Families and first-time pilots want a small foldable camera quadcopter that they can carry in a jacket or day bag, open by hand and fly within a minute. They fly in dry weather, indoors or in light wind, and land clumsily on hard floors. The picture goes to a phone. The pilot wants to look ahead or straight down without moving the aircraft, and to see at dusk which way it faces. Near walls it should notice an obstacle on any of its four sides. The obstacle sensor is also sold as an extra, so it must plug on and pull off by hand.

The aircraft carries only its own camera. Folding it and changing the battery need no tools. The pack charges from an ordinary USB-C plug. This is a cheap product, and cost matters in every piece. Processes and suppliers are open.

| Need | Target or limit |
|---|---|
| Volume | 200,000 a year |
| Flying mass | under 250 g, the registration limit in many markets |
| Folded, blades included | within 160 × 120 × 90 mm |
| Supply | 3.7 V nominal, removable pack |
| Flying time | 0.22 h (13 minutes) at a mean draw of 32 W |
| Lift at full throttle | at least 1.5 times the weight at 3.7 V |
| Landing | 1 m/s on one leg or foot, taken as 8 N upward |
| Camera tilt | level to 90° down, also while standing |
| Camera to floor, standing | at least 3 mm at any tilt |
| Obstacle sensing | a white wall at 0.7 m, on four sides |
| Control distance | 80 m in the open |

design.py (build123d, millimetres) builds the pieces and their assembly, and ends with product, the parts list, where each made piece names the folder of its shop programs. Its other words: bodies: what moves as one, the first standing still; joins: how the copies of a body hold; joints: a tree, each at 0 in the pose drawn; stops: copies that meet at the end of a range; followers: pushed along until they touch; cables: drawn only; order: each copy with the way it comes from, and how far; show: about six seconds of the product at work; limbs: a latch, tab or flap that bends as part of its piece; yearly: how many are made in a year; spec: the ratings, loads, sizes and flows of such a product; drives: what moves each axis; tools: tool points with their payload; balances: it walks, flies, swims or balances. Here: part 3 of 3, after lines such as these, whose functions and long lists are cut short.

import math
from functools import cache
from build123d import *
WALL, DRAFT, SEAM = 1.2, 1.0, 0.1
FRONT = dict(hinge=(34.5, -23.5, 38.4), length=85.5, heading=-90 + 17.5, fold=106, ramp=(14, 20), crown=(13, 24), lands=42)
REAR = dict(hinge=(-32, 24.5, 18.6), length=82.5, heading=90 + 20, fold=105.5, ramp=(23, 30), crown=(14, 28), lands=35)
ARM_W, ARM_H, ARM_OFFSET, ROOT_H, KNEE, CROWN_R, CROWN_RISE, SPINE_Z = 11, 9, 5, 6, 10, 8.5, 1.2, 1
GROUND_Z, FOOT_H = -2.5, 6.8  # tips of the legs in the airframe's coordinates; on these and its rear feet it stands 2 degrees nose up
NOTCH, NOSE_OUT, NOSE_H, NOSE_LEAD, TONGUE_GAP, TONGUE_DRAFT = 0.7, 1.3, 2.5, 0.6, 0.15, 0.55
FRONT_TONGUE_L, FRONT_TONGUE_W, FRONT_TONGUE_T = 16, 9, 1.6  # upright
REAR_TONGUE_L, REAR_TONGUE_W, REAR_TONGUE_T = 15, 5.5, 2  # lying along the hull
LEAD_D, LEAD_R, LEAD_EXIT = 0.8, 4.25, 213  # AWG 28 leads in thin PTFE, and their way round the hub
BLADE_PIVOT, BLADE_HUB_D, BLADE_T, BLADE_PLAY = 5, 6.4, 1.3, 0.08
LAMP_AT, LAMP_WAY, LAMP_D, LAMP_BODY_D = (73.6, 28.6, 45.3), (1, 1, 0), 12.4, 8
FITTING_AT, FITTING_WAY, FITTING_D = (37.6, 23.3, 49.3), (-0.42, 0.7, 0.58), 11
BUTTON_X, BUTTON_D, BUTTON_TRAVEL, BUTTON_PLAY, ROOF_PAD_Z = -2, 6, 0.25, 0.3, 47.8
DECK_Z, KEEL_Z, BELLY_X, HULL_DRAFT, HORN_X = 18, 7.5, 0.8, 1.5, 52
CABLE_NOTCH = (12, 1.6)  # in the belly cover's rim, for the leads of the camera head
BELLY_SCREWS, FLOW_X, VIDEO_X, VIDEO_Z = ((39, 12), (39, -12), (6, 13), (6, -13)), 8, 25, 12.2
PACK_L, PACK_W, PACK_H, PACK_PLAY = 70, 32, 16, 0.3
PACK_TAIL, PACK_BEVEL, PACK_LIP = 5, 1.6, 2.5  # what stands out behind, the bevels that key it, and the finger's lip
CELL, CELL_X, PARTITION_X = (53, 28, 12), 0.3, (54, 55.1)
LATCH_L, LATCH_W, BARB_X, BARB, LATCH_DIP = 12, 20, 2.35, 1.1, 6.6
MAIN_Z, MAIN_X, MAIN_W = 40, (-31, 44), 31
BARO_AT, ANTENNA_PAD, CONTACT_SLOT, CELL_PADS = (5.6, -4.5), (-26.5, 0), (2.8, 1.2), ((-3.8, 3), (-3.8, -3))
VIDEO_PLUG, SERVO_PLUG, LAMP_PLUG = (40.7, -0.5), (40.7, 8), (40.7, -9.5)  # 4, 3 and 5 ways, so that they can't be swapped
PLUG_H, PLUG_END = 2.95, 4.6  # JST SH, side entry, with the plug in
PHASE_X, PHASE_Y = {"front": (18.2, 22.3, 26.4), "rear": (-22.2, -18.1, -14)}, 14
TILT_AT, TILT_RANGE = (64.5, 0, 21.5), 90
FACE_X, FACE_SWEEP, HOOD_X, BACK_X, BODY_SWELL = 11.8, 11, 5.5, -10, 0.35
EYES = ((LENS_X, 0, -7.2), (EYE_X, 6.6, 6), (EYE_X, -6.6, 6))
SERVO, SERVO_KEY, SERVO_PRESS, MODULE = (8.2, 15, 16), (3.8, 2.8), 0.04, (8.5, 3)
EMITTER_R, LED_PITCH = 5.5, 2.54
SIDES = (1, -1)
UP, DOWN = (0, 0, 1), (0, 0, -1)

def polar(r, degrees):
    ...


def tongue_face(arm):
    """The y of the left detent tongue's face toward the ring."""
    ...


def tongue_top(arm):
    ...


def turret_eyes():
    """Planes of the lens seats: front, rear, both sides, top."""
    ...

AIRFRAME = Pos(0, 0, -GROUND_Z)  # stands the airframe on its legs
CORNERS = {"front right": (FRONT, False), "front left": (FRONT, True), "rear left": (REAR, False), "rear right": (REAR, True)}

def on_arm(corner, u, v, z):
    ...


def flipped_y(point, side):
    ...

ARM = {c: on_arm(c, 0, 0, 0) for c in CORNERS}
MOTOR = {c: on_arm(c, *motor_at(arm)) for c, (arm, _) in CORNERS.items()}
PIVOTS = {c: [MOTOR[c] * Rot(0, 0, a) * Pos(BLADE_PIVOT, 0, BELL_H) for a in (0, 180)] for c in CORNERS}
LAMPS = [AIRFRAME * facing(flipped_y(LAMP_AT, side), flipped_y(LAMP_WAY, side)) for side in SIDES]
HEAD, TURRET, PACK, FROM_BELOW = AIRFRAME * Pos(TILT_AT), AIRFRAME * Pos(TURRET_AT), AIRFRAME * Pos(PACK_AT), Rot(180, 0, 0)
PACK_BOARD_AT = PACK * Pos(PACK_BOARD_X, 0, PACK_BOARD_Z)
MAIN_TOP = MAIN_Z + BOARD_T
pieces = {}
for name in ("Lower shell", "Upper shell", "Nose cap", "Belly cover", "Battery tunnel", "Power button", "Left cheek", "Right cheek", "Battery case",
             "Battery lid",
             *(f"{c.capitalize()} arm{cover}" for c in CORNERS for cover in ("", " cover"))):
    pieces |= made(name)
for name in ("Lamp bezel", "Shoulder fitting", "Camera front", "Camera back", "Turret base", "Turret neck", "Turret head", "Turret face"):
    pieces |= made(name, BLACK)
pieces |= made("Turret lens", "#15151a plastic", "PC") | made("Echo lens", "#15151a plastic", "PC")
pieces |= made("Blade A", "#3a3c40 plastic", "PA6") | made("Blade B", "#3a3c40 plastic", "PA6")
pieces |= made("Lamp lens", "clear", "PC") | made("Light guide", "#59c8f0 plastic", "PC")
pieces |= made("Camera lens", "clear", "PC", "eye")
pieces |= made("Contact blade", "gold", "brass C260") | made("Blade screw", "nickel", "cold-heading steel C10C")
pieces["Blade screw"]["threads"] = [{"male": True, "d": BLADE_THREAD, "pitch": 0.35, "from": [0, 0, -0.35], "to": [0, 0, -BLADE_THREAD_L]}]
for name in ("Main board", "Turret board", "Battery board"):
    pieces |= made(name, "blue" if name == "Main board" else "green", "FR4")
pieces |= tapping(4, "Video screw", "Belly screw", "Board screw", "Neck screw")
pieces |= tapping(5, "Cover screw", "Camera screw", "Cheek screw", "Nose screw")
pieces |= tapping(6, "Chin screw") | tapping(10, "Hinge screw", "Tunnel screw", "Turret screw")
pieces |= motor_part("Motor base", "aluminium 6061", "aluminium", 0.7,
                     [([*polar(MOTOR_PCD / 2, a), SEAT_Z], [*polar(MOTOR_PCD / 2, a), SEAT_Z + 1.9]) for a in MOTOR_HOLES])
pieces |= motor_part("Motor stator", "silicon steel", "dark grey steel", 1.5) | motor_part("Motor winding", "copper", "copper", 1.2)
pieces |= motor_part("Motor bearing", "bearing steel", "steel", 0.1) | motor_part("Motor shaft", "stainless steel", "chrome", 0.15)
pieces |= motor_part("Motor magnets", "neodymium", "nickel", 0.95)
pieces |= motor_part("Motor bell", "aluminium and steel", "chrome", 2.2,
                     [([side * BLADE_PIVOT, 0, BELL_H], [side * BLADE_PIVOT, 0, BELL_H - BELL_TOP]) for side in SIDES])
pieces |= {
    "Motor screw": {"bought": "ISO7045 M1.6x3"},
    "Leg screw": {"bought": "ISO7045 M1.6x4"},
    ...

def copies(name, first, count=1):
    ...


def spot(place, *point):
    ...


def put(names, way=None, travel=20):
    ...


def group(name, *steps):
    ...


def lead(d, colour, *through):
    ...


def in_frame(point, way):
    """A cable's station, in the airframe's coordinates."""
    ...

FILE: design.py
def motor_leads(corner):
    """From the windings down through the seat, along the channel, round the hub, out of the ring and onto the main board from above."""
    arm, flipped = CORNERS[corner]
    body, end = f"{corner} arm", corner.split()[0]
    side = 1 if "left" in corner else -1
    local = lambda point, way: (body, on_arm(corner, *point).position,
                                Vector(way[0], way[1] * (-1 if flipped else 1), way[2]).rotate(Axis.Z, arm["heading"] * (-1 if flipped else 1)))
    round_hub = lambda angle, z: local((*polar(LEAD_R, angle), z), (*polar(1, angle + 90), 0))
    inside = lambda point, way: in_frame(flipped_y(point, side), flipped_y(way, side))
    leads, length, hinge_x, pitch = [], arm["length"], arm["hinge"][0], LEAD_D + 0.1
    for k, (colour, pad_x) in enumerate(zip(("red", "yellow", "black"), PHASE_X[end])):
        v, z, exit_angle, lane = ARM_OFFSET + pitch * (k - 1), -2.3 - pitch * k, LEAD_EXIT + 13 * (k - 1), ARM_OFFSET + 2.9
        way = [local((length - 6, v, -0.2), DOWN), local((length - 6, v, -3.3), DOWN), local((length - 8.8, v + 1.2, -6), (-1, 0.45, 0)),
               local((length - 15, lane, z - 0.7), (-1, 0, 0.25)), local((length - 26, lane, z), (-1, 0, 0)), local((KNEE + 3, lane, z), (-1, 0, 0)),
               local((4.4, 5.2, z), (-1, -0.55, 0)),
               round_hub(90, z), round_hub(125, z), round_hub(exit_angle - 42, z), local((*polar(LEAD_R, exit_angle), z + 3), UP),
               local((*polar(LEAD_R, exit_angle), 1.2), UP)]
        # A bow inside the fuselage gives the 7 mm that the fold draws out
        if arm is FRONT:
            way += [inside((hinge_x + 1.5, 17.4 - pitch * k, 43.8), (0.5, -0.7, 0.5)),
                    inside((hinge_x - 2.5, 11.6 - pitch * k, 47.3 - 0.3 * k), (-1, -0.1, 0)), inside((pad_x, PHASE_Y, MAIN_TOP), (-0.5, 0.2, -1))]
        else:
            way += [inside((hinge_x - 1.5 + 1.2 * k, 19, 26 - 0.4 * k), (-0.4, -0.1, 1)), inside((hinge_x + 1 + k, 18.8, 32 - 1.1 * k), (1, 0, 0.3)),
                    inside((pad_x - 5.5, 18.2, 37), (0.1, -0.25, 1)), inside((pad_x - 2.6, 14.9, 42.9), (1, -0.5, 0)),
                    inside((pad_x, PHASE_Y, MAIN_TOP), (0.2, -0.1, -1))]
        leads.append(lead(LEAD_D, colour, *way))
    return leads


def plug_pin(plug, k, ways):
    return in_frame((plug[0] + PLUG_END, plug[1] + k - (ways - 1) / 2, MAIN_TOP + PLUG_H / 2), REAR_WAY)


def from_belly(x, y, plug, k, ways):
    """Up through the deck, forward under the board and round its front edge into the plug."""
    pin_y = plug[1] + k - (ways - 1) / 2
    return [in_frame((x, y, DECK_Z + 1), UP), in_frame((x + 0.5, pin_y, 34), UP), in_frame((45, pin_y, 38.2), FRONT_WAY),
            in_frame((47.6, pin_y, 40.3), UP), plug_pin(plug, k, ways)]


def from_head(y, z):
    """Out of the slot in the head's back, over a loop that gives the 9 mm which the tilt draws out, and in at the belly cover's notch."""
    notch = DECK_Z - SEAM - CABLE_NOTCH[1] / 2
    return [("camera", spot(HEAD, BACK_X + 1, y, z), (-1, 0, 0.15)), in_frame((52, y, 17), (-0.15, 0, 1)), in_frame((49.3, y, 22), REAR_WAY),
            in_frame((46.9, y, 19.4), DOWN), in_frame((43.7, y, notch), REAR_WAY)]


FRONT_WAY, REAR_WAY = (1, 0, 0), (-1, 0, 0)
bodies, joints, stops, limbs, followers, drives, arm_steps, blade_steps, cables = {"frame": ["Lower shell-1"]}, [], [], [], [], [], [], [], []
blades_folded = lambda c: {f"{c} rotor": 105, f"{c} blade 1": 90, f"{c} blade 2": -90}
for k, (c, (arm, flipped)) in enumerate(CORNERS.items()):
    shell, cover, spin = f"{c.capitalize()} arm-1", f"{c.capitalize()} arm cover-1", [0, 0, 1 if flipped else -1]
    fixed = [f"Motor {part}-{k + 1}" for part in ("base", "stator", "winding")] + copies("Motor bearing", 2 * k + 1, 2)
    turning = [f"Motor {part}-{k + 1}" for part in ("bell", "magnets", "shaft")]
    base_screw, blade_screws = f"Motor screw-{k + 1}", copies("Blade screw", 2 * k + 1, 2)
    screws = copies("Cover screw", 2 * k + 1, 2) + copies("Leg screw", 2 * k + 1, 2)
    blades = copies("Blade A" if flipped else "Blade B", 2 * (k // 2) + 1, 2)
    bodies |= {f"{c} arm": [shell, cover, *fixed, base_screw, *screws], f"{c} rotor": turning + blade_screws}
    rear = c.replace("front", "rear")
    # Each rotor turns the way its arm folds, so that the motor's reaction presses the arm against its open stop
    joints += [{"name": f"{c} fold", "type": "hinge", "on": "frame", "moves": f"{c} arm", "at": spot(ARM[c], 0, 0, -ROOT_H / 2), "axis": spin,
                "range": [0, arm["fold"]],
                "after": blades_folded(c) | (blades_folded(rear) | {f"{rear} fold": REAR["fold"]} if arm is FRONT else {}),
                "holds_by": ["Lower shell-1", shell], "lifted": True},
               {"name": f"{c} rotor", "type": "hinge", "on": f"{c} arm", "moves": f"{c} rotor", "at": spot(MOTOR[c], 0, 0, 1), "axis": spin}]
    for n, (blade, pivot) in enumerate(zip(blades, PIVOTS[c]), 1):
        bodies[f"{c} blade {n}"] = [blade]
        # Spin flings the blade out; at rest it swings freely between the bell and its fellow
        joints.append({"name": f"{c} blade {n}", "type": "hinge", "on": f"{c} rotor", "moves": f"{c} blade {n}", "at": spot(pivot, 0, 0, BLADE_T / 2),
                       "axis": spin, "range": [-121, 137], "holds_by": "load"})
    face, top, x, side = tongue_face(arm), tongue_top(arm), arm["hinge"][0], 1 if "left" in c else -1
    rest = "Upper shell-1" if arm is FRONT else f"{c.split()[1].capitalize()} cheek-1"
    stops += [{"joint": f"{c} fold", "at": end, "between": [shell, other]} for end, other in ((0, "Lower shell-1"), (arm["fold"], rest))]
    if arm is FRONT:
        thick, root, axis = FRONT_TONGUE_T, (x, top - FRONT_TONGUE_L), [side, 0, 0]
        xs, low = (x - FRONT_TONGUE_W / 2 - 0.1, x + FRONT_TONGUE_W / 2 + 0.1), root[1] + 0.3
    else:
        thick, root, axis = REAR_TONGUE_T, (x + REAR_TONGUE_L, top - REAR_TONGUE_W / 2), [0, 0, side]
        xs, low = (x - 2.1, root[0] - 0.3), top - REAR_TONGUE_W - 0.1
    ys = sorted(side * y for y in (face - thick - 0.1, face + NOSE_OUT - 0.1))
    limbs.append({"name": f"{c} detent", "of": "Lower shell-1", "box": [[xs[0], ys[0], low], [xs[1], ys[1], top + 0.1]],
                  "at": spot(AIRFRAME, root[0], side * (face - thick / 2), root[1]), "axis": axis, "range": [0, 4.2]})
    followers.append({"joint": f"{c} detent", "between": [f"{c} detent", shell], "toward": -1})
    # 3200 rpm a volt: 3 mN m an amp, at 2.35 A steady and 4 A peak; 11,800 rpm without load.
    # Hover takes 6,600 rpm and 4.2 mN m; full throttle lifts twice the weight on a full cell and 1.7 times at 3.7 V.
    drives.append({"joint": f"{c} rotor", "by": [fixed[1], turning[0]], "rated": 0.007, "peak": 0.012, "speed": 71000})
    arm_steps.append(group(f"{c} arm", put(shell), put(fixed + turning, UP), put(base_screw, DOWN), put(cover, DOWN), put(screws, DOWN)))
    blade_steps += [put(blades, UP), put(blade_screws, UP)]
    cables += motor_leads(c)

PACK_PARTS = ["Battery case-1", "Battery lid-1", "Cell-1", "Battery board-1", "Battery socket-1"]
bodies |= {"camera": ["Camera front-1", "Camera back-1", "Front camera-1", "Servo case-1", *copies("Camera lens", 1, 3),
                      *copies("Camera screw", 1, 2)],
           "battery": PACK_PARTS, "button": ["Power button-1", "Switch plunger-1"]}
joints += [
    {"name": "camera tilt", "type": "hinge", "on": "frame", "moves": "camera", "at": spot(HEAD, 0, 0, 0), "axis": [0, 1, 0],
     "range": [0, TILT_RANGE]},
    {"name": "battery", "type": "slide", "on": "frame", "moves": "battery", "at": spot(PACK, PACK_L / 2, 0, PACK_H / 2), "axis": REAR_WAY,
     "range": [0, PACK_L + 2], "comes_out": True,
     "after": {"battery latch": LATCH_DIP}, "holds_by": ["Battery lid-1", "Upper shell-1"]},
    {"name": "power button", "type": "slide", "on": "frame", "moves": "button", "at": spot(AIRFRAME, BUTTON_X, 0, ROOF_PAD_Z), "axis": DOWN,
     "range": [0, BUTTON_TRAVEL], "holds_by": ["Switch body-1", "Switch plunger-1"]},
]
stops += [{"joint": "battery", "at": 0, "between": ["Battery case-1", "Lower shell-1"]},
          {"joint": "power button", "at": 0, "between": ["Switch plunger-1", "Switch body-1"]},
          {"joint": "power button", "at": BUTTON_TRAVEL, "between": ["Switch plunger-1", "Switch body-1"]}]
limbs.append({"name": "battery latch", "of": "Battery lid-1",
              "box": [[-PACK_TAIL - 0.5, -LATCH_W / 2 - 0.3, PACK_H - WALL - 0.1], [LATCH_L, LATCH_W / 2 + 0.3, PACK_H + 1.5]],
              "at": spot(PACK, LATCH_L, 0, PACK_H - WALL / 2), "axis": [0, -1, 0], "range": [0, LATCH_DIP]})
drives.append({"joint": "camera tilt", "by": ["Servo case-1", "Servo output-1"], "rated": 0.01, "peak": 0.02, "speed": 300})

joins = [
    ["Light guide-1", "Upper shell-1", "glue"], ["Turret face-1", "Turret head-1", "glue"], ["Turret base-1", "Upper shell-1", "snap"],
    ["Front camera-1", "Camera front-1", "glue"], ["Flow camera-1", "Belly cover-1", "glue"], ["Barometer foam-1", "Main board-1", "glue"],
    ["Cell-1", "Battery case-1", "glue"], ["Battery lid-1", "Battery case-1", "weld"], ["Battery socket-1", "Battery board-1", "solder"],
    *([name, "Main board-1", "solder"] for name in ("Switch body-1", "Turret socket-1", "Servo plug-1", "Wire plug-1", "Lamp plug-1",
                                                    *copies("Contact blade", 1, 2))),
    *([name, "Turret board-1", "solder"] for name in ("Turret plug-1", *copies("Infrared emitter", 1, 4))),
    *([name, "Camera front-1", "glue"] for name in copies("Camera lens", 1, 3)),
    ["Servo output-1", "Right cheek-1", "press"], ["Turret lens-1", "Turret face-1", "glue"],
    *([name, "Turret head-1", "glue"] for name in ("Echo lens-1", *copies("Turret lens", 2, 3))),
    *(join for k in (1, 2) for join in ([f"Lamp bezel-{k}", "Nose cap-1", "glue"], [f"Lamp lens-{k}", f"Lamp bezel-{k}", "glue"],
                                       [f"Headlight LED-{k}", f"Lamp bezel-{k}", "glue"], [f"Shoulder fitting-{k}", "Upper shell-1", "glue"])),
]

lamp_ways = [flipped_y(LAMP_WAY, side) for side in SIDES]

order = [
    put("Lower shell-1"),
    # Flex and servo lead go through the slot in the camera's back with their ends on, and lie in the belly cover's notch
    group("camera", put("Camera front-1"), put(copies("Camera lens", 1, 3), FRONT_WAY), put("Front camera-1", REAR_WAY),
          put(["Servo case-1", "Servo output-1"], REAR_WAY),
          put("Camera back-1", REAR_WAY), put(copies("Camera screw", 1, 2), REAR_WAY), put("Left cheek-1", (0, 1, 0)),
          put("Right cheek-1", (0, -1, 0))),
    put("@camera", FRONT_WAY, 35), put(copies("Cheek screw", 1, 2), FRONT_WAY, 35),
    group("belly", put("Belly cover-1"), put("Flow camera-1", UP), put("Video module-1", UP), put(copies("Video screw", 1, 2), UP)),
    put("@belly", DOWN), put(copies("Belly screw", 1, 4), DOWN), put(copies("Contact blade", 1, 2), UP, 30), put("Battery tunnel-1", UP, 30),
    # The blades' tails and the motors' leads are soldered from above once the board is screwed down
    group("main board", put("Main board-1"), put(["Switch body-1", "Switch plunger-1"], UP),
          put(["Turret socket-1", "Servo plug-1", "Wire plug-1", "Lamp plug-1", "Barometer foam-1"], UP)),
    put("@main board", UP, 30), put(copies("Tunnel screw", 1, 2) + copies("Board screw", 1, 2), UP),
    *(step for c, steps in zip(CORNERS, arm_steps) for step in (steps, put(f"@{c} arm", UP, 40))),
    put("Power button-1", UP),
    *(group(f"lamp {k}", put(f"Lamp bezel-{k}"), put(f"Headlight LED-{k}", [-v for v in way]), put(f"Lamp lens-{k}", way))
      for k, way in enumerate(lamp_ways, 1)),
    group("nose", put("Nose cap-1"), *(put(f"@lamp {k}", way) for k, way in enumerate(lamp_ways, 1))),
    group("upper shell", put("Upper shell-1"), put("Light guide-1", DOWN, 40), put("@nose", FRONT_WAY), put("Nose screw-1", FRONT_WAY),
          *(put(f"Shoulder fitting-{k}", flipped_y(FITTING_WAY, side)) for k, side in enumerate(SIDES, 1))),
    put("@upper shell", UP, 45), put(copies("Hinge screw", 1, 4) + copies("Chin screw", 1, 2), DOWN, 35),
    *blade_steps,
    group("turret board", put("Turret board-1"), put(copies("Infrared emitter", 1, 4), UP), put("Turret plug-1", DOWN)),
    group("turret", put("Turret head-1"), put("@turret board", DOWN), put("Turret neck-1", DOWN, 30), put(copies("Turret screw", 1, 2), DOWN),
          put("Turret base-1", DOWN, 30),
          put(copies("Neck screw", 1, 2), DOWN), put("Turret face-1", FRONT_WAY),
          *(put(f"Turret lens-{k}", at.z_dir) for k, at in enumerate(turret_eyes()[:-1], 1)), put("Echo lens-1", UP)),
    put("@turret", UP),
    group("battery board", put("Battery board-1"), put("Battery socket-1", DOWN)),
    group("battery", put("Battery case-1"), put("Cell-1", UP), put("@battery board", UP), put("Battery lid-1", UP)),
    put("@battery", REAR_WAY, PACK_L + 5),
]

# Rails: CELL, 3.7 V and 15 A (full throttle takes 14 A, and 17 A for the moment in which all rotors speed up), through three pairs
#        of protection switches in the pack (5 mOhm: they trip from 24 A) and the two blades;
#        VBAT, the same behind the main board's power switch, which the button turns on and the controller holds; off, nothing is fed;
#        3.3 V and 0.3 A from the regulator, behind a small switch on the same gate, for the board's chips and the turret.
# Each motor (VBAT, 4 A peak): its own bridge on the main board, three leads through its arm and hinge (0.2 V lost at the peak).
# Tilt servo (VBAT, 0.2 A): the controller's timer, three leads through the camera's back and the belly.
# Video module (VBAT, 0.3 A): four leads with the serial link; it feeds both cameras by their flex leads.
# Headlights (VBAT, 20 mA each): a low-side switch, two leads each. Turret: 3.3 V (0.1 A in pulses) and data through its plug.
# There is no brake or encoder. The firmware cuts the bridges, and a long press on the button takes their supply away.
# The pack charges outside the airframe, at 0.5 A from USB-C, guarded by a thermistor on its board.
for k, colour in enumerate(("red", "black", "white")):
    y, z = 3.8 + 0.6 * k, -11.2
    cables.append(lead(0.45, colour, ("camera", spot(HEAD, -SERVO[0] / 2, y, z), REAR_WAY), *from_head(y, z), *from_belly(40, y, SERVO_PLUG, k, 3)))
cables.append(lead(0.2, "orange", ("camera", spot(HEAD, SERVO[0] / 2 + 0.8, 0, EYES[0][2] - MODULE[0] / 2), DOWN),
                   ("camera", spot(HEAD, 3, 0, -13), REAR_WAY), ("camera", spot(HEAD, -4, 0, -12.8), REAR_WAY), *from_head(0, -12),
                   in_frame((VIDEO_X + 9.5, 0, VIDEO_Z + 1.8), REAR_WAY)))
cables.append(lead(0.2, "orange", in_frame((FLOW_X + 2, 0, KEEL_Z + WALL + MODULE[1]), (0.3, 0, 1)),
                   in_frame((VIDEO_X - 9.5, 0, VIDEO_Z + 1.8), FRONT_WAY)))
for k, colour in enumerate(("red", "black", "white", "yellow")):
    y = 0.8 * k - 6.2
    cables.append(lead(0.45, colour, in_frame((VIDEO_X + 9.5, y, VIDEO_Z + 1.8), FRONT_WAY), *from_belly(38, y, VIDEO_PLUG, k, 4)))
# The headlights' leads lie in a loop behind the nose, so that they are plugged in with the upper shell lifted
for n, (place, side) in enumerate(zip(LAMPS, SIDES)):
    for k, colour in enumerate(("red", "black")):
        back, pin, z = -Vector(flipped_y(LAMP_WAY, side)), 4 - 2 * n - k, 44 + 3 * n + 0.7 * k
        turn = -18 if side > 0 else 7
        loop = [in_frame((54, 8 * side, z), (0, -side, 0)), in_frame((54, turn + 2.5 * side, z), (0, -side, 0)), in_frame((51.5, turn, z), REAR_WAY),
                in_frame((49, turn + 2.5 * side, z), (0, side, 0))]
        cables.append(lead(0.45, colour, ("frame", spot(place, LED_PITCH * (k - 0.5), 0, -8.4), back), *loop, plug_pin(LAMP_PLUG, pin, 5)))
for (x, y), colour in zip(CELL_PADS, ("red", "black")):
    cables.append(lead(1.2, colour, ("battery", spot(PACK, CELL_X + CELL[0], y, 5), (1, 0, 0.1)),
                       ("battery", spot(PACK_BOARD_AT, x, y, 0), (0.1, 0, 1))))
# Wire antennas of the radio and of the video module; their far ends are free
cables.append(lead(0.5, "white", in_frame((*ANTENNA_PAD, MAIN_Z), (-0.6, 0, -1)), in_frame((-31.5, 0, 38), REAR_WAY),
                   in_frame((-37, 4, 38), (0, 1, 0)), in_frame((-31, 9.6, 38), FRONT_WAY), in_frame((-24, 10, 38), FRONT_WAY)))
cables.append(lead(0.8, "grey", in_frame((VIDEO_X, -6, VIDEO_Z + 1.8), (0, -1, 0)), in_frame((VIDEO_X - 6, -17.6, 13.5), REAR_WAY),
                   in_frame((3, -17.8, 13.5), REAR_WAY)))

spin_up = lambda turns: {f"{c} rotor": 360 * turns for c in CORNERS}
product = {
    "name": "Folding camera quadcopter", "yearly": 200000, "pieces": pieces, "bodies": bodies, "joins": joins, "joints": joints, "stops": stops,
    "limbs": limbs,
    "followers": followers, "drives": drives, "cables": cables, "order": order, "balances": True,
    "tools": [{"on": "Camera front-1", "at": spot(HEAD, *EYES[0]), "payload_kg": 0}],
    "show": [{"light": True, "seconds": 0.4}, {"move": spin_up(3) | {"camera tilt": TILT_RANGE}, "seconds": 1.5, "steady": True},
             {"move": spin_up(6) | {"camera tilt": 0}, "seconds": 1.5, "steady": True},
             {"move": {name: value + 360 * 6 * name.endswith("rotor") for c in CORNERS for name, value in blades_folded(c).items()}, "seconds": 0.8},
             {"move": {f"{c} fold": REAR["fold"] for c in ("rear left", "rear right")}, "seconds": 1},
             {"move": {f"{c} fold": FRONT["fold"] for c in ("front left", "front right")}, "seconds": 1}],
    "spec": {"grams": 167, "volts": 3.7, "watts": 32, "run_hours": 0.22,
             "loads": [{"on": f"{c.capitalize()} arm cover-1", "newtons": 8, "way": UP, "at": spot(MOTOR[c], 4, 0, -depth)}
                       for c, depth in (("front right", FRONT["hinge"][2] - GROUND_Z), ("rear left", ARM_H + FOOT_H))]},
}
